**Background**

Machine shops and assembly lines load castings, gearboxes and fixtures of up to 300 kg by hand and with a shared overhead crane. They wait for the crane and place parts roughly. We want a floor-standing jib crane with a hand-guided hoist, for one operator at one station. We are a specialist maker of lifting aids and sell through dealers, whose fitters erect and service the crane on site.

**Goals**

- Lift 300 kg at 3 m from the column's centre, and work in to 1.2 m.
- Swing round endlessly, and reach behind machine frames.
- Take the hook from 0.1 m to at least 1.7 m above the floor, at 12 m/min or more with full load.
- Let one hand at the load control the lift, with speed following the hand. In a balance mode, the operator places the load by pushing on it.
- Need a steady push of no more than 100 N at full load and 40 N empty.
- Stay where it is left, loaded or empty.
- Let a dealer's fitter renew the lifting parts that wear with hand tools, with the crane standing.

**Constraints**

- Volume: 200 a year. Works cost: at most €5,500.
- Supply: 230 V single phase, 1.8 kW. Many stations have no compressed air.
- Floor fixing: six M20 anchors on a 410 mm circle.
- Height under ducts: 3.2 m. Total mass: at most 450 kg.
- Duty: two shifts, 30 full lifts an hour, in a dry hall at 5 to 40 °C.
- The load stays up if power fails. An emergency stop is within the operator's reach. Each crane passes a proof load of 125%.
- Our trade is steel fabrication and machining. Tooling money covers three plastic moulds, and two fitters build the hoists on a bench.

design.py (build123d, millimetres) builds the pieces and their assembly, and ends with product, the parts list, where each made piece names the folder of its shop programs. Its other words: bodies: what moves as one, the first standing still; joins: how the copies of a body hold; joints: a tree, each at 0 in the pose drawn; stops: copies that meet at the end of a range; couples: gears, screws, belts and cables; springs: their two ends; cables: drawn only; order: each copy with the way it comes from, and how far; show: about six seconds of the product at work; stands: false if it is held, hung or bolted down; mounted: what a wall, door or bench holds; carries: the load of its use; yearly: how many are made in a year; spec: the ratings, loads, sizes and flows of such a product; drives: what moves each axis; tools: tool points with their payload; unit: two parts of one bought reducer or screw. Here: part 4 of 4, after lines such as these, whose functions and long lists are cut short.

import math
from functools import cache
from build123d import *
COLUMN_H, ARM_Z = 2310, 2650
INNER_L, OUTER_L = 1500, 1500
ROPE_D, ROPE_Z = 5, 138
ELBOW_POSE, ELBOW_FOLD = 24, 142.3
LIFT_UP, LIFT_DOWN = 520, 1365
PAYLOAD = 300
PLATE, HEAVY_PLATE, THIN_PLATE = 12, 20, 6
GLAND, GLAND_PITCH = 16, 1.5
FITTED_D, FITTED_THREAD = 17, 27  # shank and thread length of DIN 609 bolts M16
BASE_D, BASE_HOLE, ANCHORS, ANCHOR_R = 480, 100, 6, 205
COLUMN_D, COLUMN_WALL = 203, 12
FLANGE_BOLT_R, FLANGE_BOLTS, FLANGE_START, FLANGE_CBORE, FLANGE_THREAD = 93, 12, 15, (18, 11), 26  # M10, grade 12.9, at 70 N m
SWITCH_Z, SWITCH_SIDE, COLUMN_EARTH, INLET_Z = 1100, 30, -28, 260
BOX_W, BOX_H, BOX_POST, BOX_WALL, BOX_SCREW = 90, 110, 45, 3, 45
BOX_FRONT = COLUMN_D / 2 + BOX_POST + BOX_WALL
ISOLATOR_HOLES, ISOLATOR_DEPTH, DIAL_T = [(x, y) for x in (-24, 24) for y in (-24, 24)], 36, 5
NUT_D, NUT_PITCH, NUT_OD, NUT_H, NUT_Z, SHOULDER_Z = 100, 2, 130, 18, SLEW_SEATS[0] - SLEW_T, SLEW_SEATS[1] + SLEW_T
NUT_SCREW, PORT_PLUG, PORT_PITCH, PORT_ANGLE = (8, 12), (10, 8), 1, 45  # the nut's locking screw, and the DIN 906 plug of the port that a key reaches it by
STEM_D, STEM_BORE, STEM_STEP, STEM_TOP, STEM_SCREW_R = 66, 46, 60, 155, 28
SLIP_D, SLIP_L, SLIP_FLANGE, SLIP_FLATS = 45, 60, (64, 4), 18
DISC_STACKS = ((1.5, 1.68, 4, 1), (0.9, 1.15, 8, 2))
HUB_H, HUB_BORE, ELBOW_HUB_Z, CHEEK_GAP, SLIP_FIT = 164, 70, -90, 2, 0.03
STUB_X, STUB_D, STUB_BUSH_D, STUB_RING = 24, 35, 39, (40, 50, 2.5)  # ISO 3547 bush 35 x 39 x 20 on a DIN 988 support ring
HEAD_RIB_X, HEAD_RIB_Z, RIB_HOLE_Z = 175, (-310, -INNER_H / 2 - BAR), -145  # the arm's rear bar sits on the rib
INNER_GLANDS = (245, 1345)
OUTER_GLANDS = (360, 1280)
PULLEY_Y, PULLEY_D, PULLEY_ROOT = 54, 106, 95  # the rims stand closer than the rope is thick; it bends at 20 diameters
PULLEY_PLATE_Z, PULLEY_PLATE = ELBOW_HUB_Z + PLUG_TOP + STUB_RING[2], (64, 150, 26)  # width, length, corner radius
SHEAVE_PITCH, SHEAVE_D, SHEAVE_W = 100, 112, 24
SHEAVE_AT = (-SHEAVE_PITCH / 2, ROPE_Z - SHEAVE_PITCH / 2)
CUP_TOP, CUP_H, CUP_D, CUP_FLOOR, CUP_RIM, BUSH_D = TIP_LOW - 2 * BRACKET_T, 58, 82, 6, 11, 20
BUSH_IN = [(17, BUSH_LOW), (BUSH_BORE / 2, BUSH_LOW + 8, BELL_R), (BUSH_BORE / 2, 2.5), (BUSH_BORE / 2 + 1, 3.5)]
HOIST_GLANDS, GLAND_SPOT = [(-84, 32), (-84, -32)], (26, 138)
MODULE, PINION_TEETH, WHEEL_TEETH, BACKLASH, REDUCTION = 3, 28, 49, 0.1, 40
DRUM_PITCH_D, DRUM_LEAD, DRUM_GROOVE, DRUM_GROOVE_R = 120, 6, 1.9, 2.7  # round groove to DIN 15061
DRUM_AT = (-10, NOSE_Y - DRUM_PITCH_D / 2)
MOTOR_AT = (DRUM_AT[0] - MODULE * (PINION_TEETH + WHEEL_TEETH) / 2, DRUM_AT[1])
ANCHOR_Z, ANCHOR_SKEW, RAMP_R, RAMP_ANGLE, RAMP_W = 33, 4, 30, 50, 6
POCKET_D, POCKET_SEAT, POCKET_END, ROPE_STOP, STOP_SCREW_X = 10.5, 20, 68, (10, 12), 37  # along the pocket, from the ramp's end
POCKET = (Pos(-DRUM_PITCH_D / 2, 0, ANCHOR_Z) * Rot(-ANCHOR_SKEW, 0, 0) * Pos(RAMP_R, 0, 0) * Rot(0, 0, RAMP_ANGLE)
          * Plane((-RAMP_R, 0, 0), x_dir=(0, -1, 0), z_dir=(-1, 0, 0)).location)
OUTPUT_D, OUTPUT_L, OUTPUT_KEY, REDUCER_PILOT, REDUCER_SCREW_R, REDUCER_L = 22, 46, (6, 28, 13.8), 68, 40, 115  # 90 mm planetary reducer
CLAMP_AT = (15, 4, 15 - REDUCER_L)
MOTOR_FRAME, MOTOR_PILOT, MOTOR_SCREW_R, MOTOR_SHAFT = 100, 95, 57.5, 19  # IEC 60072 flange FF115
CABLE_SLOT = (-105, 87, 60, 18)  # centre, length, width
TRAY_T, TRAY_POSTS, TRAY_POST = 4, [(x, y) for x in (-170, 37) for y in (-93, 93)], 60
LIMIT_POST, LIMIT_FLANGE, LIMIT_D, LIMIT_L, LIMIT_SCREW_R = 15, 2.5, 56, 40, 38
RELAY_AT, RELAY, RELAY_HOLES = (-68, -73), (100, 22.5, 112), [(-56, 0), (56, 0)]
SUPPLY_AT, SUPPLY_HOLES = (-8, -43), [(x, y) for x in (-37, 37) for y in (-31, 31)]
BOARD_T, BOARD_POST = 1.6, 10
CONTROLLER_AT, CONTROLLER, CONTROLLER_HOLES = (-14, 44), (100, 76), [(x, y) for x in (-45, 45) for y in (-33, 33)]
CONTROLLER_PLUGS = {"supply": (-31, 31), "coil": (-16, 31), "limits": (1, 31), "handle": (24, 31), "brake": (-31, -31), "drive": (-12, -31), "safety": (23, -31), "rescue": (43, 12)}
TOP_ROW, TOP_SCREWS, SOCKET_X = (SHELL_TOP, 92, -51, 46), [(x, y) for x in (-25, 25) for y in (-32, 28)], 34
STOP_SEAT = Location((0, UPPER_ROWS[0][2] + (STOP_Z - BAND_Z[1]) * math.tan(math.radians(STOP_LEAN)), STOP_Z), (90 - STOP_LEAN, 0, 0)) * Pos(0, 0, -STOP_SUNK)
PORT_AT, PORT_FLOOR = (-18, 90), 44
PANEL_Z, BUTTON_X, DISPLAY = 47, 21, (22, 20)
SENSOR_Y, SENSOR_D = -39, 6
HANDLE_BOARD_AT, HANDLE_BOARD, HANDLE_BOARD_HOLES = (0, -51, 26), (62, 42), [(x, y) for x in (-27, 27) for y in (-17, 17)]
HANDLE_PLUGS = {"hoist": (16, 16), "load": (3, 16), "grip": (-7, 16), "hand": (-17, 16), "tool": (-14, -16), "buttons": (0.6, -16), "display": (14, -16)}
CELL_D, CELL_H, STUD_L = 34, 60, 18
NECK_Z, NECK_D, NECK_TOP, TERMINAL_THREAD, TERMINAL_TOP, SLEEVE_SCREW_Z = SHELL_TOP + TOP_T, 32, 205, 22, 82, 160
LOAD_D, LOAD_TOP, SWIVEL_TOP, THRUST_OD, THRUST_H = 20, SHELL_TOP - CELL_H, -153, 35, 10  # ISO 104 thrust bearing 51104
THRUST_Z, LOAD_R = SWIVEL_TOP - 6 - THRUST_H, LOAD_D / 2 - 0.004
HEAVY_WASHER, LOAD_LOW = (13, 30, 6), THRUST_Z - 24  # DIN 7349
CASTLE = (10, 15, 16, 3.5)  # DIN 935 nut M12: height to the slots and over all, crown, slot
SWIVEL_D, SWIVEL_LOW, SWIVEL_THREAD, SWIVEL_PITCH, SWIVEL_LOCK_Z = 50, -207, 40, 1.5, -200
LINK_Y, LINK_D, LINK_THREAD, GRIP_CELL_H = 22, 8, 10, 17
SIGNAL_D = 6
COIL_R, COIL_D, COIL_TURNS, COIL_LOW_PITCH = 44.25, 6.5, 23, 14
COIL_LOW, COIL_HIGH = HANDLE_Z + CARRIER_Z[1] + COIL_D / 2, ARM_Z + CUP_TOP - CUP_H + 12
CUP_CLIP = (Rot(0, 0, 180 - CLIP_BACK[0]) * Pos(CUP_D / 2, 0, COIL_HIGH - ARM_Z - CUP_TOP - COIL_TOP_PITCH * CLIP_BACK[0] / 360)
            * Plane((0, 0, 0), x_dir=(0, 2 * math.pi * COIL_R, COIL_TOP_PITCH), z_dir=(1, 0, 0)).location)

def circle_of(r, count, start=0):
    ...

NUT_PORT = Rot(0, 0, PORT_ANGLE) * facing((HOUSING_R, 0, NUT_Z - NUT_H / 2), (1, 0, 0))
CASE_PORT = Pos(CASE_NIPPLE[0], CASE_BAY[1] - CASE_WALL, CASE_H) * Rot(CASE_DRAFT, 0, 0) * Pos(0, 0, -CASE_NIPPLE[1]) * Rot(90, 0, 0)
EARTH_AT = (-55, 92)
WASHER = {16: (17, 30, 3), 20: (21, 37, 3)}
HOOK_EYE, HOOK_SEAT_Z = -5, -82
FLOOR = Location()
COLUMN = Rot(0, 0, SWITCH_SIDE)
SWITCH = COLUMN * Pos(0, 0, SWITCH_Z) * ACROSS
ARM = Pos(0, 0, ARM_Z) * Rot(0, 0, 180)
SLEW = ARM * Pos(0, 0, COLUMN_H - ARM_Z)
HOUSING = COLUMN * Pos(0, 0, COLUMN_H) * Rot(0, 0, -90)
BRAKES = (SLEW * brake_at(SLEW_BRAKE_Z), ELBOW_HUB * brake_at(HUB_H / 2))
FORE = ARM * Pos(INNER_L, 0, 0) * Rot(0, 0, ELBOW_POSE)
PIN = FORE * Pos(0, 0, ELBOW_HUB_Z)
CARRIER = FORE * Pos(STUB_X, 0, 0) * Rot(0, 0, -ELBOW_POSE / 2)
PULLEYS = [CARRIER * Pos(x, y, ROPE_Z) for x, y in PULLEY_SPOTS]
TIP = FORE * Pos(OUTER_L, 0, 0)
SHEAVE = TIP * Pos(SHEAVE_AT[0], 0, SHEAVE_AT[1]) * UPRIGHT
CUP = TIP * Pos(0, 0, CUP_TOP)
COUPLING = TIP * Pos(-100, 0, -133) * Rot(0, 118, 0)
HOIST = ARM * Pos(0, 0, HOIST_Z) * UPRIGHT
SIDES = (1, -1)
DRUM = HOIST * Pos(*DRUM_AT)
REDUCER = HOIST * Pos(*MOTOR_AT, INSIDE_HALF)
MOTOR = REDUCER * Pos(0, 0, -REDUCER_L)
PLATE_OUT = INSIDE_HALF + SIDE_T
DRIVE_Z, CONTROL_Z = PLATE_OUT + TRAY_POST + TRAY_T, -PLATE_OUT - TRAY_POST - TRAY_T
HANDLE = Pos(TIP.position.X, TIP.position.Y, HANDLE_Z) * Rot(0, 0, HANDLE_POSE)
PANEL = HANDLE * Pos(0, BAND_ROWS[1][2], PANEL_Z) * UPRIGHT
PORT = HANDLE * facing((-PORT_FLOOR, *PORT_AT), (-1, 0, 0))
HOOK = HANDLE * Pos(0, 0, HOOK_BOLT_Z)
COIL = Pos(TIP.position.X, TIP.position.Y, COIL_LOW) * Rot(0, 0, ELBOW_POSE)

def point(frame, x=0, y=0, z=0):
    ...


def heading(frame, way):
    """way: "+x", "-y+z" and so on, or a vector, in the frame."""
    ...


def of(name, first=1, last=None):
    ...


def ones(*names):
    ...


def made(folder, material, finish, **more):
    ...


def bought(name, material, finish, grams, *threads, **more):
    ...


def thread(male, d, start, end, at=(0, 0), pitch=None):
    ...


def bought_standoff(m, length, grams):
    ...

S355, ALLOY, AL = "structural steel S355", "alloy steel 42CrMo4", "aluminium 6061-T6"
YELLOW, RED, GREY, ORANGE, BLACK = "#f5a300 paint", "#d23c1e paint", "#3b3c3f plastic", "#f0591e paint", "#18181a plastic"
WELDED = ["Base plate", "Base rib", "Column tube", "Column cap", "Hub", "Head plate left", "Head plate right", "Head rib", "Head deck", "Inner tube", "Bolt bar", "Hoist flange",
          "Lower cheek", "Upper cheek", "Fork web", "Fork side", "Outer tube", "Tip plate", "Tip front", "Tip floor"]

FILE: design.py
MADE = {**{name: (S355, YELLOW) for name in WELDED},
        "Pulley plate": (S355, YELLOW), "Gear case": ("PA6-GF30", BLACK), "Spindle": (S355, YELLOW),
        **{name: (ALLOY, "blackened steel") for name in ("Elbow pin", "Drum shaft", "Drum wheel", "Pinion", "Neck", "Load shaft", "Grip link")},
        **{name: ("steel C45", "zinc steel") for name in ("Pulley post", "Sheave spacer", "Tip sheave")},
        "Friction ring": ("phenolic laminate", "#6b4a2b plastic"), **{name: ("steel C45", "blackened steel") for name in ("Pin plug", "Drum")},
        **{name: ("stainless steel 304", "stainless steel") for name in ("Swivel body", "Clevis")},
        "Brake plate": (S355, YELLOW), "Cup bracket": ("mild steel S235", "zinc steel"), "Top plate": (S355, "blackened steel"),
        "Brake shoe": ("phenolic laminate", "#6b4a2b plastic"), "Guide pulley": ("steel C45", "white paint"),
        **{name: ("acetal (POM)", BLACK) for name in ("Rope guard", "Rope guide", "Rope keeper", "Coil carrier")}, "Rope bush": ("phosphor bronze", "bronze"),
        "Coil cup": (AL, RED), "Hoist body": ("aluminium A356", RED), "Gear plate": (AL, "aluminium"), "Bearing plate": (AL, "aluminium"), "Grip tube": (AL, "aluminium"),
        "Drive tray": ("mild steel S235", "zinc steel"), "Control tray": ("mild steel S235", "zinc steel"),
        "Switch box": ("ABS V0", "#b9bcbf plastic"), "Hoist cover": ("ABS V0", GREY), "Upper shell": ("PA12", ORANGE), "Lower shell": ("PA12", ORANGE), "Shell band": ("PA12", "#18181a paint"),
        "Controller board": ("FR4", "green plastic"), "Handle board": ("FR4", "green plastic"),
        "Bearing housing": ("ductile iron", YELLOW), "Housing floor": (S355, "zinc steel"), "Brake post": (S355, "blackened steel"), "Spindle cap": (AL, "aluminium"), "Pressure disc": ("steel C45", "blackened steel"),
        "Gear lid": ("mild steel S235", "zinc steel")}

STANDARD = {**{f"Screw M{m}x{length}": f"ISO4762 M{m}x{length}" for m, lengths in {3: (8,), 4: (8, 12, 60), 5: (10, 16), 6: (10, 20, 25, 30), 8: (20, 25, 30), 10: (60,), 12: (50,)}.items() for length in lengths},
            **{"Bolt " + size: "ISO4017 " + size for size in ("M10x30", "M12x30")},
            **{"Button screw " + size: "ISO7380 " + size for size in ("M4x6", "M4x10", "M4x16", "M5x16")},
            **{"Tapping screw " + size: "TAPPING " + size for size in ("2.2x6.5", "3.5x13")},
            **{"Set screw " + size: "ISO4026 " + size for size in ("M5x5", "M6x10")},
            **{f"Washer M{m}": f"ISO7089 M{m}" for m in WASHER}, "Nut M20": "ISO4032 M20", **{f"Lock nut M{m}": f"ISO7040 M{m}" for m in (5, 8, 16)},
            "Thin nut M6": "ISO4035 M6", "Thin nut M10": "ISO4035 M10", "Sunk screw M4x12": "ISO10642 M4x12", "Dowel 6x24": "ISO2338 6x24", "Insert M4": "INSERT M4x6", "Pulley bearing inner": "BEARING 6205", "Pulley bearing outer": "BEARING 6205"}
DRUM_BEARING, THRUST = "sealed deep groove ball bearing 6007-2RS C3, 35 x 62 x 14", "axial ball bearing 51104 to ISO 104"
SERVO, GEARBOX = "AC servo motor 230 V 1.5 kW, 3000 rpm, 4.8 N m, with 24 V spring brake and absolute encoder", "planetary reducer 90 mm, 40:1, 200 N m rated, 400 N m peak"
SLIP_RING, STOP, LATCH_HOOK = "capsule slip ring, 3 ways, 250 V 20 A", "emergency stop button 16 mm, 2 NC, 24 V 3 A", "forged eye hook with latch, grade 80, 1.12 t"
SLEW_TAPER, INLINE = "taper roller bearing 32922, 110 x 150 x 25", "in-line connector pair M12 A, 8 pins, 30 V 2 A"
CAM_SWITCH, RACE = "geared rotary limit switch 7.5:1, two settable cams, 2 NC, 250 V 5 A", "bearing steel 100Cr6"

pieces = {name: made(name.lower().replace(" ", "_"), *what) for name, what in MADE.items()}
pieces["Swivel body"]["threads"] = [thread(False, SWIVEL_THREAD, SWIVEL_LOW, SWIVEL_LOW + 15, pitch=SWIVEL_PITCH)]
pieces["Clevis"]["threads"] = [thread(True, SWIVEL_THREAD, SWIVEL_LOW + 12, SWIVEL_LOW + 3, pitch=SWIVEL_PITCH)]
pieces["Load shaft"]["threads"] = [thread(True, 12, LOAD_TOP + 3, LOAD_TOP + STUD_L), thread(True, 12, THRUST_Z - 3, LOAD_LOW)]
pieces |= {name: {"bought": size, **({"finish": "zinc steel"} if name.startswith("Screw") else {})} for name, size in STANDARD.items()}
pieces["Screw M10x60"]["finish"] = "blackened steel"  # grade 12.9 is not plated
pieces |= {
    "Gland": {"bought": "GLAND M16", "finish": BLACK},
    "Anchor": bought("bonded floor anchor stud M20, grade 8.8", "steel", "zinc steel", 120, thread(True, 20, HEAVY_PLATE + 28, 0)),
    "Isolator": bought("main switch contact block, 2-pole, 400 V 20 A", "PA6", BLACK, 150, *[thread(False, 4, -BOX_WALL, -BOX_WALL - 12, at) for at in ISOLATOR_HOLES]),
    "Isolator front": bought("legend plate 64 x 64 for a main switch", "ABS", "#e6c53c plastic", 20),
    "Isolator knob": bought("red knob with shaft for a main switch", "PA6", "red plastic", 18),
    "Needle bearing": bought("needle roller bearing NKS 65 without inner ring, 65 x 85 x 28", RACE, "ground steel", 380),
    "Lip seal": bought("rotary shaft seal 65 x 85 x 10, type A, nbr", "rubber NBR", "black rubber", 48),
    "Inner seal": bought("rotary shaft seal 65 x 80 x 8, type A, nbr", "rubber NBR", "black rubber", 30),
    "Slew cup": bought(SLEW_TAPER, RACE, "ground steel", 400),
    "Slew cone": bought(SLEW_TAPER, RACE, "ground steel", 850),
    "Slew seal": bought("rotary shaft seal 120 x 150 x 12, type A, nbr", "rubber NBR", "black rubber", 150),
    "Spindle nut": bought("bearing lock nut KMK 20, M100x2, with locking insert", "steel", "zinc steel", 700, thread(False, NUT_D, 0, NUT_H, pitch=NUT_PITCH),
                          {**thread(False, NUT_SCREW[0], 0, 0), "from": [NUT_OD / 2, 0, NUT_H / 2], "to": [NUT_D / 2, 0, NUT_H / 2]}),
    "Nut locking screw": bought("set screw M8 x 12 whose tip is the lock nut's threaded insert", "steel", "blackened steel", 3, thread(True, NUT_SCREW[0], 0, -NUT_SCREW[1])),
    "Port plug": bought("taper screw plug DIN906 M10x1, steel, hexagon socket 5", "steel", "zinc steel", 3.5, thread(True, PORT_PLUG[0], 0, -PORT_PLUG[1], pitch=PORT_PITCH)),
    "Post bush": bought("wrapped composite bush 65 x 70 x 30", "steel", "bronze", 120),
    "Grease nipple": bought("straight cone-headed grease nipple with M6 thread", "steel", "zinc steel", 3.1, thread(True, 6, 0, -5.5)),
    "Disc spring": bought("series A disc spring 25 x 12.2 x 1.5, 2.05 high when free, drawn as pressed", "spring steel", "blackened steel", 4.4),
    "Light disc spring": bought("series B disc spring 25 x 12.2 x 0.9, 1.6 high when free, drawn as pressed", "spring steel", "blackened steel", 2.6),
    **{f"Fitted bolt M16x{length}": bought(f"fitted hexagon bolt DIN 609 M16 x {length}, grade 8.8", "steel", "zinc steel", grams, thread(True, 16, FITTED_THREAD - length, -length)) for length, grams in ((120, 245), (135, 272))},
    "Hook pin": bought("shoulder screw 10 x 30, M8, ISO 7379, 12.9", "steel", "blackened steel", 32.7, thread(True, 8, -2.8, -13)),
    "Hook washer": bought("hardened thick washer M8, 16 x 3", "steel", "blackened steel", 3.4),
    "Cable clip": bought("one-sided fixing clip DIN 72571 for a 6 mm cable", "steel", "blackened steel", 2),
    "Rating plate": bought("self-adhesive blank rating plate 50 x 80", "aluminium", "aluminium", 5),
    "Slip ring stator": bought(SLIP_RING, "PA6", BLACK, 120),
    "Slip ring rotor": bought(SLIP_RING, "PA6", BLACK, 35),
    "Grommet": bought("rubber grommet for a 24 mm hole, 12 mm panel", "rubber", "black rubber", 7),
    "Buffer": bought("polyurethane crane buffer 50 x 30, M10 stud", "rubber", "#dc2a20 plastic", 85, thread(True, 10, 0, -12)),
    "Bore circlip": bought("bore circlip DIN 472 52 x 2", "spring steel", "blackened steel", 9),
    "Shaft circlip": bought("shaft circlip DIN 471 35 x 1.5", "spring steel", "blackened steel", 4),
    "Bush circlip": bought("shaft circlip DIN 471 20 x 1.2", "spring steel", "blackened steel", 1.3),
    "Shim": bought("shim ring DIN 988 17 x 24 x 1", "steel", "steel", 1.8),
    "Support ring": bought("hardened support ring DIN 988 40 x 50 x 2.5", "spring steel", "ground steel", 14),
    "Stub bush": bought("wrapped composite bush 35 x 39 x 20", "steel", "bronze", 34),
    "Castle nut": bought("castle nut DIN 935 M12, grade 8", "steel", "zinc steel", 17, thread(False, 12, 0, CASTLE[1])),
    "Lock pin": bought("slotted spring pin ISO 8752 3 x 32", "spring steel", "blackened steel", 1.1),
    "Rope stop": bought("pressed stop sleeve 10 x 12 for 5 mm wire rope, holds 7 kN", "copper", "copper", 6),
    "Heavy washer": bought("heavy washer DIN 7349, 13 x 30 x 6", "steel", "zinc steel", 27),
    "Edge trim": bought("rubber edge trim for 4 mm sheet", "rubber", "black rubber", 2),
    "Keeper pin": bought("spring pin ISO 8752 6 x 90", "spring steel", "blackened steel", 13),
    "Cable coupling": bought(INLINE, "brass", "nickel", 22),
    "Coupling plug": bought(INLINE, "PA6", BLACK, 9),
    "Coiled cable": bought("coiled cable 8 x 0.25, shielded, polyurethane sheath", "TPU", "black rubber", 420, flexible=True),
    "Drum key": bought("round-ended key to DIN 6885, 10 wide, 50 long", "steel C45", "steel", 30),
    "Wheel key": bought("round-ended key to DIN 6885, 10 wide, 32 long", "steel C45", "steel", 19),
    "Pinion key": bought("round-ended key to DIN 6885, 6 wide, 28 long", "steel C45", "steel", 8),
    "Pinion washer": bought("large washer M8, 30 x 3", "steel", "zinc steel", 15),
    "Drum bearing inner": bought(DRUM_BEARING, RACE, "ground steel", 55),
    "Drum bearing outer": bought(DRUM_BEARING, RACE, "ground steel", 105),
    "Reducer housing": bought(GEARBOX, "steel", "blackened steel", 3300, *[thread(False, 6, 0, -13, at) for at in circle_of(REDUCER_SCREW_R, 4, 45)], *[thread(False, 8, -REDUCER_L, 18 - REDUCER_L, at) for at in circle_of(MOTOR_SCREW_R, 4, 45)]),
    "Reducer output": bought(GEARBOX, "steel", "ground steel", 850, thread(False, 8, OUTPUT_L, OUTPUT_L - 19)),
    "Reducer input": bought(GEARBOX, "steel", "ground steel", 380, {**thread(False, 5, 0, 0), "from": [CLAMP_AT[0], -0.75, CLAMP_AT[2]], "to": [CLAMP_AT[0], -15, CLAMP_AT[2]]}),
    "Motor stator": bought(SERVO, "aluminium", "black paint", 3300),
    "Motor rotor": bought(SERVO, "steel", "ground steel", 1300),
    "Motor brake": bought(SERVO, "steel", "black paint", 1400),
    "Motor encoder": bought(SERVO, "aluminium", "black paint", 250),
    "Limit switch": bought(CAM_SWITCH, "PBT-GF30", BLACK, 140),
    "Limit switch shaft": bought(CAM_SWITCH, "stainless steel 304", "stainless steel", 12),
    "Standoff M3x10": bought_standoff(3, BOARD_POST, 2),
    "Standoff M3x15": bought_standoff(3, LIMIT_POST, 3),
    "Standoff M5x45": bought_standoff(5, BOX_POST, 20),
    "Standoff M6x60": bought_standoff(6, TRAY_POST, 43),
    "Servo drive": bought("servo drive 230 V single phase, 1.5 kW, 8.4 A rated, 25 A peak, RS-485, two STO inputs, brake relay, with fan", "aluminium", "#55585c paint", 1600),
    "Braking resistor": bought("aluminium-housed braking resistor 50 ohm 200 W with thermostat", "aluminium", "aluminium", 210),
    "Power supply": bought("enclosed power supply 24 V 50 W, 2.2 A, 99 x 82 x 30", "aluminium", "aluminium", 230, *[thread(False, 3, 0, 5, at) for at in SUPPLY_HOLES]),
    "Contactor": bought("mini contactor 3-pole 12 A, auxiliary contacts 1 NO and 1 NC mirror, coil 24 V DC 3 W", "PA6", "#c8c8c4 plastic", 220),
    "Safety relay": bought("safety relay 24 V DC 2.5 W, two channels with cross-fault detection, feedback loop, 3 NO 6 A", "PA6", "yellow plastic", 190),
    "Mains filter": bought("mains filter 250 V 10 A with fuse", "steel", "zinc steel", 110),
    "Earth lug": bought("crimp ring terminal M4 for the earth wire, 1.5 mm2", "copper", "tin", 1),
    "Rope terminal": bought("swaged stud terminal M10 for 5 mm wire rope", "stainless steel 316", "stainless steel", 50, thread(True, 10, 14, -18)),
    "Socket": bought("M12 panel socket, 8 ways, M16 thread, 30 V 2 A", "brass", "nickel", 18, thread(True, GLAND, 0, -13, pitch=GLAND_PITCH), thread(False, 12, 4, -5, pitch=1)),
    "Straight plug": bought("straight plug M12 A, 8 pins, with the link's 120 ohm terminator", "PA6", BLACK, 25, thread(True, 12, 0, -8, pitch=1)),
    "Angled plug": bought("angled cable plug M12 A, 8 pins", "PA6", BLACK, 27, thread(True, 12, 0, -8, pitch=1)),
    "Load cell": bought("in-line tension load cell 1000 kg, M12, 2 mV/V, ends cross-drilled for pins", "stainless steel 304", "stainless steel", 350, *[thread(False, 12, side * CELL_H / 2, side * (CELL_H / 2 - STUD_L - 3)) for side in SIDES]),
    "Grip cell": bought("miniature in-line load cell 1 kN, M4 studs", "stainless steel 304", "stainless steel", 14, thread(True, 4, 0, -6), thread(True, 4, GRIP_CELL_H, GRIP_CELL_H + 6)),
    "Emergency stop": bought(STOP, "PA6", "yellow plastic", 14, thread(True, 16, 0, -12, pitch=GLAND_PITCH)),
    "Emergency stop head": bought(STOP, "PA6", "red plastic", 7),
    "Mode button": bought("sealed push button for a 12 mm hole, 24 V 2 A", "stainless steel 304", "stainless steel", 8, thread(True, 12, 0, -12, pitch=1)),
    "Panel nut M16": bought("hex lock nut M16x1.5, 19 across flats", "brass", "nickel", 2.5, thread(False, 16, 0, 2.5, pitch=GLAND_PITCH)),
    "Panel nut M12": bought("hex lock nut M12x1, 15 across flats, 2.5 high", "brass", "nickel", 1.7, thread(False, 12, 0, 2.5, pitch=1)),
    "Display": bought("OLED display module 0.66 inch with bezel, I2C, 5 V", "ABS", "#0d1420 plastic", 5),
    "Hand sensor": bought("photoelectric diffuse sensor 6 x 20, 5 V", "stainless steel 304", "stainless steel", 3),
    "Grip": bought("nitrile rubber sleeve 32 x 40, cut to 150 long", "rubber NBR", "black rubber", 85),
    "Grip bush": bought("linear ball bush KH2030, 20 x 28 x 30, without seals", "steel", "ground steel", 33),
    "Thrust shaft washer": bought(THRUST, RACE, "ground steel", 24),
    "Thrust housing washer": bought(THRUST, RACE, "ground steel", 13),
    "Hook": bought(LATCH_HOOK, "alloy steel 42CrMo4", "red paint", 380),
    "Hook latch": bought(LATCH_HOOK, "steel", "zinc steel", 4),
}


# ---------------------------------------------------------------- order of assembly
def put(copies, frame=FLOOR, way="+z", travel=60):
    return {"put": ones(copies) if isinstance(copies, str) else copies, "from": heading(frame, way), "travel": travel}


def put_round(copies, frame, *moves):
    return {"put": copies, "path": [[round(v, 3) for v in (frame * Pos(*move)).position - frame.position] for move in moves]}


def group(name, steps, frame=FLOOR, way="+z", travel=60):
    return [{"group": name, "steps": steps}, put(["@" + name], frame, way, travel)]


def members(steps):
    return [copy for step in steps for copy in (members(step["steps"]) if "group" in step else step["put"]) if copy[0] != "@"]


def slew_bearing(n, way):
    return put(of("Slew cup", n) + of("Slew cone", n), way=way, travel=80)


def brake_steps(n, spring, *moves):
    inside = of("Brake shoe", n) + of("Pressure disc", 2 * n - 1) + of(spring, 1, DISC_STACKS[n - 1][2]) + of("Pressure disc", 2 * n)
    outside = (of("Brake plate", n), of("Screw M6x20", 2 * n - 1, 2 * n), of("Thin nut M10", n), of("Bolt M10x30", n))
    return [put_round(copies, BRAKES[n - 1], (0, 0, 34), *moves) for copies in (*[[copy] for copy in inside], *outside)]


def ball_bearing(n):
    return of("Pulley bearing inner", n) + of("Pulley bearing outer", n)


def plate_steps(name, n, way):
    return [put(of("Dowel 6x24", 2 * n - 1, 2 * n), HOIST, way, 80), put(name, HOIST, way, 130), put(of("Screw M8x30", 4 * n - 3, 4 * n), HOIST, way, 70)]


def drum_bearing(n, way):
    return put(of("Drum bearing inner", n) + of("Drum bearing outer", n), HOIST, way, 80)


column_steps = [
    put(of("Anchor", 1, ANCHORS)),
    *group("column", [put("Base plate"), put("Column tube"), put(of("Base rib", 1, ANCHORS)), put("Column cap", travel=80)], travel=80),
    put(of("Washer M20", 1, ANCHORS)), put(of("Nut M20", 1, ANCHORS)), put(of("Gland", 1) + of("Standoff M5x45", 1, 2) + of("Grommet", 2) + of("Earth lug", 2), COLUMN, "+x"), put(of("Screw M4x8", 12), COLUMN, "+x"),
    *group("switch", [put("Switch box"), put("Isolator", SWITCH, "-z", 90), put("Isolator front", SWITCH), put("Isolator knob", SWITCH), put(of("Button screw M4x16", 1, 4), SWITCH)], SWITCH),
    put(of("Screw M5x10", 5, 6), SWITCH)]
housing_steps = [put("Bearing housing"), put("Grease nipple", HOUSING, "+x"), slew_bearing(1, "-z"), slew_bearing(2, "+z"), put("Slew seal")]
post_steps = [put("Brake post"), put("Housing floor", way="-z"), put(of("Screw M5x16", 8, 11) + of("Gland", 8), way="-z")]
head_steps = [
    *group("head", [
        put("Spindle"), put("Head plate left", ARM, "+y"), put("Head plate right", ARM, "-y"), put(of("Head deck", 1, 2), ARM, "+x", 300), put("Head rib", ARM, "+x", 170), put("Post bush"), put("Grommet", ARM, "+x"),
        *group("housing", housing_steps, way="-z", travel=280), put("Spindle nut", way="-z"), put("Nut locking screw", HOUSING * NUT_PORT), put("Port plug", HOUSING * NUT_PORT),
        *group("post", post_steps, way="-z", travel=440), put(of("Screw M4x12", 8, 11), way="-z"),
        put(ones("Slip ring stator", "Slip ring rotor"), travel=90), put(of("Screw M4x12", 1, 3)), put("Spindle cap"), put(of("Screw M4x12", 4, 7) + of("Gland", 9)), *brake_steps(1, "Disc spring")], travel=330),
    put(of("Screw M10x60", 1, FLANGE_BOLTS), travel=250)]
outer_steps = [
    {"group": "outer arm", "steps": [
        put("Outer tube"), put("Fork web", FORE, "-x"), put(of("Fork side", 1), FORE, "+y"), put(of("Fork side", 2), FORE, "-y"), put("Upper cheek"), put("Lower cheek", way="-z"),
        put("Tip floor", way="-z"), put(of("Tip plate", 1), FORE, "+y"), put(of("Tip plate", 2), FORE, "-y"), put("Tip front", FORE, "+x"), put(of("Gland", 4, 5), way="-z"),
        put("Rope guard", travel=130), put(of("Screw M5x16", 1, 2), FORE, "+x"),
        *group("sheave", [put("Tip sheave"), put(ball_bearing(3), SHEAVE), put("Bore circlip", SHEAVE), put(of("Sheave spacer", 1), SHEAVE), put(of("Sheave spacer", 2), SHEAVE, "-z")], travel=150),
        put(of("Shim", 1, 2), travel=110), put("Fitted bolt M16x120", SHEAVE, "-z", 130), put(of("Washer M16", 9), SHEAVE), put(of("Lock nut M16", 5), SHEAVE), put("Keeper pin", SHEAVE, travel=110),
        *group("cup", [put("Coil cup"), put("Rope bush", way="-z", travel=80), put("Bush circlip"), put(of("Cup bracket", 1, 2)), put(of("Screw M5x16", 4, 7), way="-z", travel=80), put(of("Lock nut M5", 1, 4))], way="-z"),
        put(of("Screw M5x10", 1, 2), SHEAVE), put(of("Screw M5x10", 3, 4), SHEAVE, "-z")]},
    put_round(["@outer arm"], FORE, (0, 0, CHEEK_GAP / 2), (200, 0, 0)),
    put("Elbow pin", way="-z", travel=230), *group("plug", [put("Pin plug"), put(of("Dowel 6x24", 5), PIN, "+x")]), put(of("Screw M8x25", 5, 8)), put("Support ring"),
    *group("carrier", [put("Pulley plate"), put("Stub bush")]), put(of("Shaft circlip", 3)), put(of("Pulley post", 1, 2)),
    *[step for n in (1, 2) for step in group(f"pulley {n}", [put(of("Guide pulley", n)), put(ball_bearing(n), way="-z"), put(of("Bore circlip", n + 1), way="-z")])],
    put(of("Heavy washer", 2, 3)), put(of("Screw M12x50", 1, 2), travel=80), put(ones("Cable coupling", "Coupling plug"), way="-z")]
MOTOR_PARTS, REDUCER_PARTS = ones("Motor stator", "Motor rotor", "Motor brake", "Motor encoder"), ones("Reducer housing", "Reducer output", "Reducer input")
drum_steps = [put("Drum shaft"), put("Drum key", HOIST, "+x"), put("Drum", HOIST, "+z", 160), put("Rope stop", DRUM * POCKET, "+x"), put(of("Screw M5x10", 7), DRUM * POCKET)]
hoist_steps = [
    *group("hoist", [
        put("Hoist body"), put(of("Gland", 6, 7), HOIST, "-y"),
        *plate_steps("Bearing plate", 2, "-z"), put(of("Rope keeper", 1, 2), HOIST, "+z", 160), put(of("Screw M6x30", 3, 4), HOIST, "-z"),
        *group("drum", drum_steps, HOIST, "+z", 180), *plate_steps("Gear plate", 1, "+z"), put(of("Screw M6x30", 1, 2), HOIST),
        drum_bearing(1, "+z"), drum_bearing(2, "-z"), put(of("Shaft circlip", 2), HOIST, "-z"),
        put("Braking resistor", HOIST, "-z"), put(of("Screw M4x8", 13, 14), HOIST, "-z"),
        put(of("Standoff M3x15", 1, 3) + of("Standoff M6x60", 5, 8), HOIST, "-z"), put(ones("Limit switch", "Limit switch shaft"), HOIST, "-z", 80), put(of("Screw M3x8", 9, 11), HOIST, "-z", 80),
        *group("control tray", [put("Control tray"), put(of("Edge trim", 2), HOIST, "-z"), put(ones("Power supply", "Contactor", "Mains filter", "Earth lug"), HOIST, "-z"), put(of("Screw M3x8", 1, 4), HOIST), put(of("Screw M4x8", 7, 11), HOIST, "-z", 80),
                                put(of("Standoff M3x10", 1, 4), HOIST, "-z"), put("Controller board", HOIST, "-z"), put(of("Screw M3x8", 5, 8), HOIST, "-z")], HOIST, "-z", 170),
        put(of("Screw M6x10", 5, 8), HOIST, "-z"),
        *group("gear motor", [put(REDUCER_PARTS), put("Pinion key", HOIST, "+x"), put(MOTOR_PARTS, HOIST, "-z"), put(of("Screw M5x16", 3), HOIST, "+y", 80), put(of("Screw M8x25", 1, 4), HOIST, "-z", 200)], HOIST, "-z", 280), put(of("Screw M6x25", 1, 4), HOIST),
        put("Wheel key", HOIST, "+x", 20), *group("gear case", [put("Gear case"), put(of("Grease nipple", 2), HOIST * CASE_PORT, travel=20), put("Thin nut M6", HOIST * CASE_PORT, "-z", 20)], HOIST),
        put("Drum wheel", HOIST), put(of("Shaft circlip", 1), HOIST), put("Pinion", HOIST), put("Pinion washer", HOIST), put("Screw M8x20", HOIST), put("Gear lid", HOIST), put(of("Screw M4x60", 5, 10), HOIST, travel=80),
        put(of("Standoff M6x60", 1, 4), HOIST), put("Drive tray", HOIST), put("Edge trim", HOIST), put(of("Screw M6x10", 1, 4), HOIST), put(ones("Servo drive", "Safety relay"), HOIST), put(of("Screw M4x8", 1, 6), HOIST, travel=130),
        put(of("Hoist cover", 1), HOIST, "+z", 170), put(of("Hoist cover", 2), HOIST, "-z", 190),
        put(of("Button screw M4x10", 1, 4), HOIST, "+y"), put(of("Button screw M4x10", 5, 8), HOIST, "-y"), put("Rating plate", HOIST),
        put("Rope guide", HOIST, "+x"), put("Set screw M6x10", HOIST, "+y")], ARM, "-x", 100),
    put(of("Bolt M12x30", 1, 4), ARM, "+x")]
inner_steps = [
    *group("inner arm", [
        put("Inner tube"), put("Hub", ARM, "+x"), put("Hoist flange", ARM, "-x"), put(["Bolt bar-1", "Bolt bar-3"], way="-z"), put(["Bolt bar-2", "Bolt bar-4"]),
        *[step for n, way in ((1, "-z"), (2, "+z")) for step in (put(of("Inner seal", n), way=way), put(of("Needle bearing", n), way=way), put(of("Lip seal", n), way=way))], put("Friction ring"),
        put(of("Gland", 2, 3), way="-z"), put(of("Buffer", 1), ARM, "-y"), put(of("Buffer", 2), ARM, "+y"), *hoist_steps], travel=250),
    put(of("Washer M16", 1, 4), ARM, "-y"), put(of("Fitted bolt M16x135", 1, 4), ARM, "-y", 150), put(of("Washer M16", 5, 8), ARM, "+y"), put(of("Lock nut M16", 1, 4), ARM, "+y")]
elbow_brake_steps = brake_steps(2, "Light disc spring", (0, 150, 0))
handle_steps = [
    *group("handle", [
        put("Top plate"), put("Neck"), put("Load cell", way="-z"), put("Load shaft", way="-z"), put(of("Lock pin", 1, 2), HANDLE, "+x"), put(of("Socket", 1, 2)),
        *group("upper shell", [put("Upper shell"), put(of("Insert M4", 1, 4), way="-z"), put(ones("Emergency stop", "Emergency stop head"), HANDLE * STOP_SEAT), put(of("Panel nut M16", 1), HANDLE * STOP_SEAT, "-z", 35),
                               put(of("Socket", 3), PORT), put(of("Panel nut M16", 2), PORT, "-z", 16)], way="-z", travel=340),
        put(of("Tapping screw 3.5x13", 1, 4), travel=110),
        *group("band", [put("Shell band"), put(of("Mode button", 1, 2) + ones("Display"), PANEL), put(of("Panel nut M12", 1, 2), PANEL, "-z", 25)], way="-z", travel=290),
        *group("grip", [put("Grip tube"), put("Grip", way="-z", travel=170), put(of("Grip bush", 1), way="-z"), put(of("Grip bush", 2)),
                        *group("lower shell", [put("Lower shell"), put("Hand sensor"), put("Handle board"), put(of("Tapping screw 2.2x6.5", 1, 4))]), put("Grip cell"), put("Grip link")], way="-z", travel=330),
        put("Sunk screw M4x12", travel=110), put(of("Screw M4x60", 1, 4), way="-z", travel=240),
        put("Swivel body", way="-z"), put(ones("Thrust shaft washer", "Thrust housing washer"), way="-z"), put("Heavy washer", way="-z"), put("Castle nut", way="-z"), put(of("Lock pin", 3), HANDLE, "+x"),
        put("Clevis", way="-z"), put("Set screw M5x5", HANDLE, "+y"),
        put(ones("Hook", "Hook latch"), way="-z"), put("Hook pin", HANDLE, "-x"), put("Hook washer", HANDLE, "+x"), put("Lock nut M8", HANDLE, "+x"),
        *group("rope end", [put("Rope terminal"), put(of("Thin nut M10", 3), way="-z")]), put(ones("Straight plug", "Angled plug")), put("Coil carrier", travel=180), put("Button screw M5x16", HANDLE, "-y"),
        put(of("Cable clip", 2), travel=20), put(of("Button screw M4x6", 2), travel=20)], way="-z")]
coil_steps = [{"put": ["Coiled cable-1"], "in_place": "wound"},  # it comes coiled, and the rope is threaded through it
              put("Cable clip", CUP * CUP_CLIP, travel=20), put("Button screw M4x6", CUP * CUP_CLIP, travel=20)]
order = column_steps + head_steps + inner_steps + outer_steps + elbow_brake_steps + handle_steps + coil_steps

# ---------------------------------------------------------------- bodies and joins
on_column = ([copy for copy in members(housing_steps + post_steps) if copy not in of("Slew cone", 1, 2)] + ones("Slip ring stator")
             + of("Screw M4x12", 1, 3) + of("Screw M4x12", 8, 11) + of("Screw M10x60", 1, FLANGE_BOLTS) + ones("Port plug"))
turning = {"drum": members(drum_steps) + of("Drum bearing inner", 1, 2) + of("Shaft circlip", 1, 2) + ones("Drum wheel", "Wheel key", "Limit switch shaft"),
           "pinion": ones("Pinion", "Pinion key", "Pinion washer", "Screw M8x20", "Reducer output"),
           "rotor": ones("Motor rotor", "Reducer input") + of("Screw M5x16", 3),
           "carrier": ones("Pulley plate", "Stub bush") + of("Heavy washer", 2, 3) + [copy for name in ("Pulley post", "Pulley bearing inner", "Screw M12x50") for copy in of(name, 1, 2)],
           "left pulley": ones("Guide pulley", "Pulley bearing outer") + of("Bore circlip", 2),
           "right pulley": of("Guide pulley", 2) + of("Pulley bearing outer", 2) + of("Bore circlip", 3),
           "sheave": ones("Tip sheave", "Bore circlip") + of("Pulley bearing outer", 3),
           "swivel": ones("Swivel body", "Thrust housing washer", "Clevis", "Set screw M5x5", "Hook pin", "Hook washer", "Lock nut M8"),
           "hook": ones("Hook", "Hook latch")}
elsewhere = on_column + [copy for copies in turning.values() for copy in copies]


def body(steps):
    return [copy for copy in members(steps) if copy not in elsewhere]


def joined(how, one, others):
    return [[one, other, how] for other in others]


HEAD_PLATES, DECKS, FORK_SIDES, TIP_PLATES = ones("Head plate left", "Head plate right"), of("Head deck", 1, 2), of("Fork side", 1, 2), of("Tip plate", 1, 2)
welds = {"Base plate-1": ones("Column tube") + of("Base rib", 1, ANCHORS), "Column tube-1": ones("Column cap") + of("Base rib", 1, ANCHORS),
         "Spindle-1": HEAD_PLATES + DECKS, "Head rib-1": HEAD_PLATES + DECKS, **{deck: HEAD_PLATES for deck in DECKS},
         "Inner tube-1": ones("Hub", "Hoist flange") + of("Bolt bar", 1, 4),
         "Fork web-1": FORK_SIDES + ones("Upper cheek", "Lower cheek", "Outer tube"), "Upper cheek-1": FORK_SIDES, "Lower cheek-1": FORK_SIDES,
         "Outer tube-1": FORK_SIDES + TIP_PLATES + ones("Upper cheek"), "Tip front-1": TIP_PLATES, "Tip floor-1": TIP_PLATES}
presses = {"Bearing housing-1": of("Slew cup", 1, 2) + ones("Slew seal"), "Hub-1": of("Needle bearing", 1, 2) + of("Lip seal", 1, 2) + of("Inner seal", 1, 2),
           "Pin plug-1": of("Dowel 6x24", 5), "Keeper pin-1": TIP_PLATES, "Neck-1": of("Lock pin", 1), "Load shaft-1": of("Lock pin", 2, 3),
           "Guide pulley-1": of("Pulley bearing outer", 1), "Guide pulley-2": of("Pulley bearing outer", 2), "Tip sheave-1": of("Pulley bearing outer", 3),
           "Hoist body-1": of("Dowel 6x24", 1, 4), "Gear plate-1": of("Drum bearing outer", 1), "Bearing plate-1": of("Drum bearing outer", 2), "Drum shaft-1": of("Drum bearing inner", 1, 2),
           "Grip tube-1": of("Grip bush", 1, 2), "Upper shell-1": of("Insert M4", 1, 4), "Swivel body-1": ones("Thrust housing washer"),
           "Spindle-1": ones("Post bush"), "Pulley plate-1": ones("Stub bush"),
           "Isolator-1": ones("Isolator knob")}  # the knob's square shaft plugs into the switch and turns it by 90 degrees
# Screws that turn or shake (in hoist and handle, on plug and pulleys) and the grip cell's threads are set with thread locker
joins = [join for how, table in (("weld", welds), ("press", presses)) for one, others in table.items() for join in joined(how, one, others)] + [
    *joined("snap", "Drum shaft-1", of("Shaft circlip", 1, 2)), ["Pin plug-1", "Shaft circlip-3", "snap"], ["Reducer input-1", "Motor rotor-1", "clamp"], ["Cable clip-1", "Coiled cable-1", "clamp"],
    *[[one, other, "snap"] for one, other in zip(of("Bore circlip", 1, 3) + of("Grommet", 1, 2) + of("Edge trim", 1, 2) + ones("Bush circlip"),
                                               ones("Tip sheave") + of("Guide pulley", 1, 2) + ones("Head rib", "Column tube", "Drive tray", "Control tray", "Rope bush"))],
    ["Grip-1", "Grip tube-1", "glue"], ["Display-1", "Shell band-1", "glue"], ["Hand sensor-1", "Lower shell-1", "glue"], ["Rating plate-1", "Hoist cover-1", "glue"],
    ["Friction ring-1", "Hub-1", "glue"]]


def hinge(name, on, moves, frame, way="+z", **more):
    return {"name": name, "type": "hinge", "on": on, "moves": moves, "at": point(frame), "axis": heading(frame, way), **more}


ROPE_PER_DEGREE = math.pi * DRUM_PITCH_D / 360
FOLDED = [-ELBOW_FOLD - ELBOW_POSE, ELBOW_FOLD - ELBOW_POSE]
ROPE_EXIT = CUP_TOP + BUSH_IN[1][1]
joints = [
    hinge("slew", "column", "inner", SLEW, holds_by=["Brake shoe-1", "Brake post-1"]),
    hinge("elbow", "inner", "outer", PIN, range=FOLDED, holds_by=["Brake shoe-2", "Elbow pin-1"]),
    hinge("drum", "inner", "drum", DRUM, "-z", range=[-LIFT_UP / ROPE_PER_DEGREE, LIFT_DOWN / ROPE_PER_DEGREE]),
    hinge("pinion", "inner", "pinion", REDUCER, "-z"),
    hinge("rotor", "inner", "rotor", MOTOR, "-z"),
    hinge("carrier", "outer", "carrier", CARRIER * Pos(0, 0, PULLEY_PLATE_Z)),
    hinge("left pulley", "carrier", "left pulley", PULLEYS[0]),
    hinge("right pulley", "carrier", "right pulley", PULLEYS[1]),
    hinge("sheave", "outer", "sheave", SHEAVE),
    {"name": "lift", "type": "cord", "on": "outer", "moves": "handle", "at": point(TIP, z=ROPE_EXIT), "axis": [0, 0, -1], "range": [-LIFT_UP, LIFT_DOWN]},
    hinge("swivel", "handle", "swivel", HANDLE * Pos(0, 0, THRUST_Z)),
    hinge("hook", "swivel", "hook", HOOK, "+x", slack=True)]


# ---------------------------------------------------------------- cables
def run(on, frame, *stations):
    return [[on, point(frame, x, y, z), heading(frame, way)] for x, y, z, way in stations]


def cable(d, *runs, finish="black rubber"):
    return {"d": d, "finish": finish, "through": [station for part in runs for station in part]}


def in_hoist(d, *stations):
    return cable(d, run("inner", HOIST, *stations))


def on_tray(d, *stations):
    return cable(d, run("inner", TRAY, *stations))


def in_handle(d, *stations):
    return cable(d, run("handle", HANDLE, *stations))


def controller_plug(name):
    x, y = CONTROLLER_PLUGS[name]
    return CONTROLLER_AT[0] + x, CONTROLLER_AT[1] - y, -BOARD_POST - BOARD_T, "-z"


def handle_plug(name):
    x, y = HANDLE_PLUGS[name]
    return HANDLE_BOARD_AT[0] + x, HANDLE_BOARD_AT[1] + y, HANDLE_BOARD_AT[2] + BOARD_T, "-z"


TRAY, WRAPS = HOIST * Pos(0, 0, CONTROL_Z), 6.25
ramp = [(POCKET_SEAT + ROPE_STOP[1], 0, 0), *[(-RAMP_R * math.sin(a), RAMP_R * (math.cos(a) - 1), a) for a in (0, math.radians(RAMP_ANGLE / 2), math.radians(RAMP_ANGLE))]]
rope_end = [(*point(POCKET, x, 0, z), heading(POCKET, (-math.cos(a), 0, -math.sin(a)))) for x, z, a in ramp]
wraps = [(DRUM_PITCH_D / 2 * math.cos(a), DRUM_PITCH_D / 2 * math.sin(a), ANCHOR_Z - DRUM_LEAD * k / 8, (math.sin(a), -math.cos(a), 0)) for k in range(1, round(8 * WRAPS) + 1) for a in [math.pi - k * math.pi / 4]]
PULLEY_PITCH_R = (PULLEY_ROOT + ROPE_D) / 2
ROPE_OUT = PULLEY_Y * math.cos(math.radians(ELBOW_POSE / 2)) - PULLEY_PITCH_R
ROPE_IN = ROPE_OUT + STUB_X * math.sin(math.radians(ELBOW_POSE))
BEND = SHEAVE_PITCH / 2 * math.sqrt(0.5)
(MAINS_X, MAINS_Z), (SIGNAL_X, SIGNAL_Z) = HOIST_GLANDS[1], HOIST_GLANDS[0]
SLOT_Y, ISOLATOR_BACK, SLIP_TOP = CABLE_SLOT[1], BOX_FRONT - BOX_WALL - ISOLATOR_DEPTH, COLUMN_H + STEM_TOP + 17

# Rails
#   230 V, L N PE, from a 16 A breaker: column gland, isolator, slip ring, filter with its 10 A fuse. PE has an earth screw on the column and one in the hoist.
#   230 V 8 A, switched: filter, contactor, servo drive. The drive feeds the motor (8.4 A, 25 A peak), the braking resistor and its own fan, and reads the encoder.
#   24 V 2.2 A: power supply to the controller board (2 A fuse), and through the handle cable to the handle board and its tool socket (0.2 A, one output, one input).
#   Handle cable, 8 cores: 24 V, ground, RS-485 A and B, and two loops from the safety relay to the stop button's two contacts; a short between cores trips the relay.
#   Safety relay, 0.1 A: its own supply runs through both contacts of the limit switch and the resistor's thermostat, so these need no processor.
#     It closes only while the contactor's mirror contact is shut. Two of its contacts feed the drive's STO inputs, the third the stop rail.
#   24 V stop rail: the contactor's coil (0.13 A), which a watchdog holds in only while the processor pulses it; and the motor's brake (0.8 A),
#     through the contactor's auxiliary contact, the drive's brake relay, which opens on any trip, and a monitored transistor. Both coils have 27 V clamps and drop at once.
#   5 V 0.1 A on each board, from its own converter: processor and RS-485; in the handle also both bridge converters, hand sensor, buttons and display.
#   Overload: the load cell stops a lift at 110%, and the drive trips by itself when the rope pulls 160% of the rated load. The encoder gives the soft limits. The arms have no drives.
cables = [
    cable(ROPE_D, run("inner", DRUM, *rope_end, *wraps), run("inner", ARM, (INNER_L - 80, ROPE_IN, ROPE_Z, "+x")), run("carrier", CARRIER, (0, PULLEY_Y - PULLEY_PITCH_R, ROPE_Z, "+x")),
          run("outer", FORE, (STUB_X + 60, ROPE_OUT, ROPE_Z, "+x")),
          run("outer", TIP, (SHEAVE_AT[0], 0, ROPE_Z, "+x"), (SHEAVE_AT[0] + BEND, 0, SHEAVE_AT[1] + BEND, "+x-z"), (0, 0, SHEAVE_AT[1], "-z"), (0, 0, ROPE_EXIT, "-z")),
          run("handle", HANDLE, (0, 0, NECK_TOP + TERMINAL_TOP, "-z")), finish="steel"),
    # mains
    cable(8, run("column", COLUMN, (380, 0, 4, "-x"), (270, 0, 110, "+z"), (150, 0, INLET_Z, "-x"), (85, 0, INLET_Z, "-x"), (45, 0, INLET_Z + 40, "+z"), (45, 0, SWITCH_Z - 44.5, "+z"), (85, 0, SWITCH_Z - 4.5, "+x"), (ISOLATOR_BACK, 0, SWITCH_Z - 4.5, "+x"))),
    cable(8, run("column", COLUMN, (ISOLATOR_BACK, 0, SWITCH_Z + 4.5, "-x"), (60, 0, SWITCH_Z + 4.5, "-x"), (0, 0, SWITCH_Z + 64.5, "+z"), (0, 0, COLUMN_H + STEM_TOP - SLIP_L, "+z"))),
    cable(3, run("column", SWITCH, (16, COLUMN_EARTH, COLUMN_D / 2 + 2.2, "+x"), (30, COLUMN_EARTH, COLUMN_D / 2 + 3, "+x"), (39, COLUMN_EARTH + 2, ISOLATOR_BACK + 2, "+z"), (29, COLUMN_EARTH + 6, ISOLATOR_BACK + 12, "-x")), finish="green rubber"),
    cable(8, run("inner", ARM, (0, 0, SLIP_TOP - ARM_Z, "+z"), (0, 0, -133, "+z"), (-26, 4, -107, "-x"), (-52, 8, -133, "-z"), (-88, 12, -235, "-z"), (-114, 22, -262, "-x"), (-140, 32, -235, "+z"), (MAINS_X, -MAINS_Z, -115, "+z")),
          run("inner", HOIST, (MAINS_X, -129, MAINS_Z, "+y"), (MAINS_X, -104, -57, "-z")), run("inner", TRAY, (MAINS_X, -109, 6, "-z"), (-110, -109, -20, "-x"), (-133, -109, -20, "-x"), (-159, -83, -20, "+y"))),
    on_tray(4, (-152, -55, -32, "-z"), (-152, -55, -57, "-z"), (-132, -55, -77, "+x"), (-112, -55, -57, "+z")),  # filter to contactor

    on_tray(4, (-152, -72, -32, "-z"), (-152, -72, -62, "-z"), (-127, -72, -87, "+x"), (-74, -72, -87, "+x"), (-49, -72, -62, "+z"), (-49, -72, -17, "+z")),  # filter to power supply
    cable(3, run("inner", TRAY, (-168, -50, -32, "-z"), (-184, -40, -48, "-x+y"), (-190, 20, -42, "+y"), (-150, 106, -18, "+x"), (-25, 104, -14, "+x"), (-15, 96, -6, "-y"), (EARTH_AT[0] + 16, EARTH_AT[1], -2.2, "-x")), finish="green rubber"),
    cable(6, run("inner", TRAY, (-82, -50, -57, "-z"), (-68, -28, -80, "+y"), (-68, 55, -74, "+y"), (-86, SLOT_Y, -32, "+z")), run("inner", HOIST, (-86, SLOT_Y, 130, "+z"), (-86, 92, 165, "+z"), (-86, 72, 185, "-y"))),  # contactor to drive
    in_hoist(8, (-124, 72, 187, "+y"), (-124, 97, 162, "-z"), (-124, SLOT_Y, 130, "-z"), (-124, SLOT_Y, -146, "-z")),  # drive to motor
    in_hoist(6, (-108, 72, 185, "+y"), (-108, 92, 165, "-z"), (-108, SLOT_Y, 130, "-z"), (-108, SLOT_Y, -170, "-z"), (MOTOR_AT[0], 92, -208, "-z"), (MOTOR_AT[0], 72, -228, "-y")),  # drive to encoder
    in_hoist(4, (-142, -52, 170, "-y"), (-142, -76, 168, "-y"), (-120, -97, 162, "+x"), (-98, -97, 140, "-z"), (-98, -97, -PLATE_OUT, "-z"), (-98, -85, -PLATE_OUT - 12, "+y")),  # drive to braking resistor
    in_hoist(3, (-72, -85, -PLATE_OUT - 11, "-y"), (-72, -96, -PLATE_OUT, "+z"), (-72, -96, 172, "+z"), (-72, RELAY_AT[1] - RELAY[1] / 2, 184, "+y")),  # its thermostat to the safety relay
    in_hoist(4, (RELAY_AT[0] - RELAY[0] / 2, RELAY_AT[1], 195, "-x"), (-132, -60, 195, "+y"), (-132, -52, 195, "+y")),  # safety relay to the drive's STO inputs
    # 24 V and signals
    on_tray(3, controller_plug("supply"), (-45, 13, -30, "-z"), (-47, -1, -44, "-y"), (-49, -15, -30, "+z"), (-49, -15, -17, "+z")),
    on_tray(4, controller_plug("coil"), (-30, 13, -37, "-z"), (-30, -5, -55, "-y"), (-34, -40, -52, "-y"), (-56, -58, -47, "-x"), (-72, -58, -47, "-x")),
    on_tray(4, controller_plug("brake"), (-45, 75, -32, "-z"), (-45, 50, -57, "-y"), (-48, 36, -60, "-y"), (MOTOR_AT[0] + MOTOR_FRAME / 2, MOTOR_AT[1], -60, "-x")),
    cable(4, run("inner", TRAY, controller_plug("drive"), (-26, 75, -24, "-z"), (-44, 82, -42, "-x"), (-78, SLOT_Y, -47, "-x"), (-97, SLOT_Y, -22, "+z")), run("inner", HOIST, (-97, SLOT_Y, 130, "+z"), (-97, 90, 167, "+z"), (-97, 72, 185, "-y"))),
    cable(5, run("inner", TRAY, controller_plug("safety"), (9, 75, -38, "-z"), (-14, 88, -60, "-x"), (-56, 92, -60, "-x"), (-80, SLOT_Y, -30, "+z")),
          run("inner", HOIST, (-80, SLOT_Y, 140, "+z"), (-58, 90, 165, "+x"), (10, 90, 165, "+x"), (32, 68, 165, "-y"), (32, -51, 165, "-y"), (10, RELAY_AT[1], 165, "-x"), (RELAY_AT[0] + RELAY[0] / 2, RELAY_AT[1], 165, "-x"))),
    on_tray(4, controller_plug("limits"), (-13, 13, -22, "-z"), (-13, -1, -36, "-y"), (-13, -78, -36, "-y"), (-30, -96, -36, "-x"), (-54, -96, -32, "-x"), (-68, -96, -14, "+z"), (-68, -96, 8, "+z"),
            (-54, -82, 24, "+x+y"), (DRUM_AT[0], -30, 24, "+y"), (DRUM_AT[0], DRUM_AT[1] - LIMIT_D / 2, 24, "+y")),
    # handle cable: through both arms to the coil
    cable(SIGNAL_D, run("inner", TRAY, controller_plug("handle"), (10, 13, -22, "-z"), (10, -11, -46, "-y"), (10, -84, -46, "-y"), (-14, -108, -46, "-x"), (-46, -108, -46, "-x"), (-70, -108, -22, "+z")),
          run("inner", HOIST, (-70, -106, -30, "+z"), (SIGNAL_X, -104, 7, "+z"), (SIGNAL_X, -129, SIGNAL_Z, "-y")),
          run("inner", ARM, (SIGNAL_X, -SIGNAL_Z, -108, "-z"), (-50, -38, -140, "+x"), (30, -38, -136, "+x"), (160, 0, RIB_HOLE_Z, "+x"), (192, 0, RIB_HOLE_Z, "+x"), (212, 0, -165, "-z"), (212, 0, -230, "-z"), (234, 0, -252, "+x"),
              (256, 0, -230, "+z"), (INNER_GLANDS[0], 0, -100, "+z"), (INNER_GLANDS[0], 0, -58, "+z"),
              (285, 0, -18, "+x"), (1305, 0, -18, "+x"), (INNER_GLANDS[1], 0, -58, "-z"), (INNER_GLANDS[1], 0, -100, "-z"), (1390, 0, -235, "+x-z")),
          run("outer", FORE, (290, 0, -210, (1, 0, 1)), (OUTER_GLANDS[0], 0, -55, "+z"), (OUTER_GLANDS[0], 0, -14, "+z"), (400, 0, 26, "+x"), (1240, 0, 26, "+x"), (OUTER_GLANDS[1], 0, -14, "-z"), (OUTER_GLANDS[1], 0, -52, "-z")),
          run("outer", COUPLING, (0, 0, -22, "+z"))),
    cable(COIL_D, run("outer", COUPLING, (-32, 0, 29, "-x")), run("outer", TIP, (-46, -38, -58, "+z"), (-COIL_R, 0, COIL_HIGH - ARM_Z, "+y"))),
    cable(COIL_D, run("handle", COIL, (COIL_R, 0, 0, "-y")), run("handle", HANDLE, (66, 6, 205, "+x-z"), (82, 0, 177, "-z"), (SOCKET_X + 22, 0, NECK_Z + 30, "-x"))),
    # in the handle; the leads to the board have loops, so that they are plugged in with the lower shell 40 mm down
    in_handle(3, (SOCKET_X, -3, NECK_Z - 13, "-z"), (40, -14, 56, "-z"), (42, 0, 40, "+y"), (38, 16, 50, "+z"), (28, 6, 61, "-y"), (19, -22, 55, "-y"), handle_plug("hoist")),
    cable(3, run("handle", HANDLE * STOP_SEAT, (0, 0, -30, "-z")), run("handle", HANDLE, (11, -23, 71, "+x"), (30, 0, 94, "+z"), (30, 0, NECK_Z - 13, "+z"))),  # both stop loops, straight to the socket
    in_handle(3, (SOCKET_X, 3, NECK_Z - 13, "-z"), (27, 18, 92, "-x+y"), (0, 31, 92, "-x"), (-27, 18, 92, "-x-y"), (-SOCKET_X, 0, NECK_Z - 13, "+z")),  # the link goes on to the service socket
    in_handle(2.5, (13 - PORT_FLOOR, *PORT_AT, "+x"), (-22, -18, 80, "-z"), (-34, -4, 54, "-z"), (-40, -18, 42, "-y"), (-30, -34, 58, "+x"), (-8, -46, 50, "-y-z"), handle_plug("tool")),
    in_handle(2, (12, -12, 74, "+x-y"), (21, -12, 62, "-z"), (19, 10, 46, "-z"), (17, -4, 34, "-y"), (7, -22, 44, "-y"), handle_plug("load")),
    in_handle(2, (-6, LINK_Y, 20, "-x"), (-20, 6, 30, "-y"), (-14, -22, 44, "-y"), handle_plug("grip")),
    in_handle(1.5, (0, SENSOR_Y, 18, "+z"), (-3, -33, 23.5, "+y"), (-12, -24, 30, "+z"), (-15, -29, 40, "-y"), handle_plug("hand")),
    *[in_handle(1.5, (side * BUTTON_X, -63, PANEL_Z, "+y"), (side * 27, -42, 47, "+y"), (side * 21, -38, 53, "-x" if side > 0 else "+x"), (side * 8, -52, 58, "-y"), (side * 2, -62, 48, "-z"), handle_plug("buttons")) for side in SIDES],
    in_handle(1.5, (6, -73, PANEL_Z, "+y"), (5, -40, 46, "+y"), (10, -34, 46, "+x"), (14, -41, 43, "-y"), (13, -58, 40, "-y"), handle_plug("display"))]

HOOK_SEAT = point(HOOK, z=HOOK_SEAT_Z)
product = {
    "name": "Folding jib with servo rope hoist, 300 kg at 3 m",
    "yearly": 200,
    "pieces": pieces,
    "bodies": {"column": body(column_steps) + on_column, "inner": body(head_steps + inner_steps + elbow_brake_steps), "outer": body(outer_steps + coil_steps), "handle": body(handle_steps), **turning},
    "joins": joins,
    "joints": joints,
    "stops": [{"joint": "elbow", "at": FOLDED[0], "between": ["Fork side-2", "Buffer-1"]}, {"joint": "elbow", "at": FOLDED[1], "between": ["Fork side-1", "Buffer-2"]}],
    "couples": [{"follows": "pinion", "drive": "drum", "ratio": -WHEEL_TEETH / PINION_TEETH, "between": ["Pinion-1", "Drum wheel-1"]},
                {"follows": "rotor", "drive": "pinion", "ratio": REDUCTION, "between": ["Reducer input-1", "Reducer output-1"], "unit": True},
                {"follows": "carrier", "drive": "elbow", "ratio": -0.5, "cable": True},  # the rope's pull sets it within some degrees of this
                {"follows": "lift", "drive": "drum", "ratio": ROPE_PER_DEGREE, "drum": "Drum-1"}],
    "drives": [{"joint": "drum", "by": ["Motor stator-1", "Motor rotor-1"], "rated": 300, "peak": 600, "speed": 257, "brake": True}],
    "tools": [{"on": "Hook-1", "at": HOOK_SEAT, "payload_kg": PAYLOAD}],
    "carries": [{"on": ["Hook-1"], "at": HOOK_SEAT, "newtons": round(PAYLOAD * 9.81)}],
    # the coil is a cable that is clipped to cup and dish, and stretches with the lift
    "springs": [{"copy": "Coiled cable-1", "from": ["outer", point(TIP, z=COIL_HIGH - ARM_Z)], "to": ["handle", point(COIL)]}],
    "cables": cables,
    "order": order,
    "show": [{"move": {"drum": 760}, "seconds": 2}, {"move": {"swivel": 90}, "seconds": 0.5}, {"move": {"drum": -250}, "seconds": 2},
             {"move": {"slew": 70, "elbow": -125}, "seconds": 2.5}, {"move": {"drum": 500, "swivel": 0}, "seconds": 1.5}, {"move": {"slew": 0, "elbow": 0, "drum": 0}, "seconds": 2.5}],
    "stands": False,
    "mounted": of("Anchor", 1, ANCHORS) + ["Base plate-1"],
    "spec": {"grams": 350000, "volts": 230, "watts": 1800, "loads": [{"on": "Hook-1", "at": HOOK_SEAT, "way": [0, 0, -1], "newtons": round(PAYLOAD * 9.81)}], "mates": [["Base plate-1", f"PCD {2 * ANCHOR_R}"]]},
}
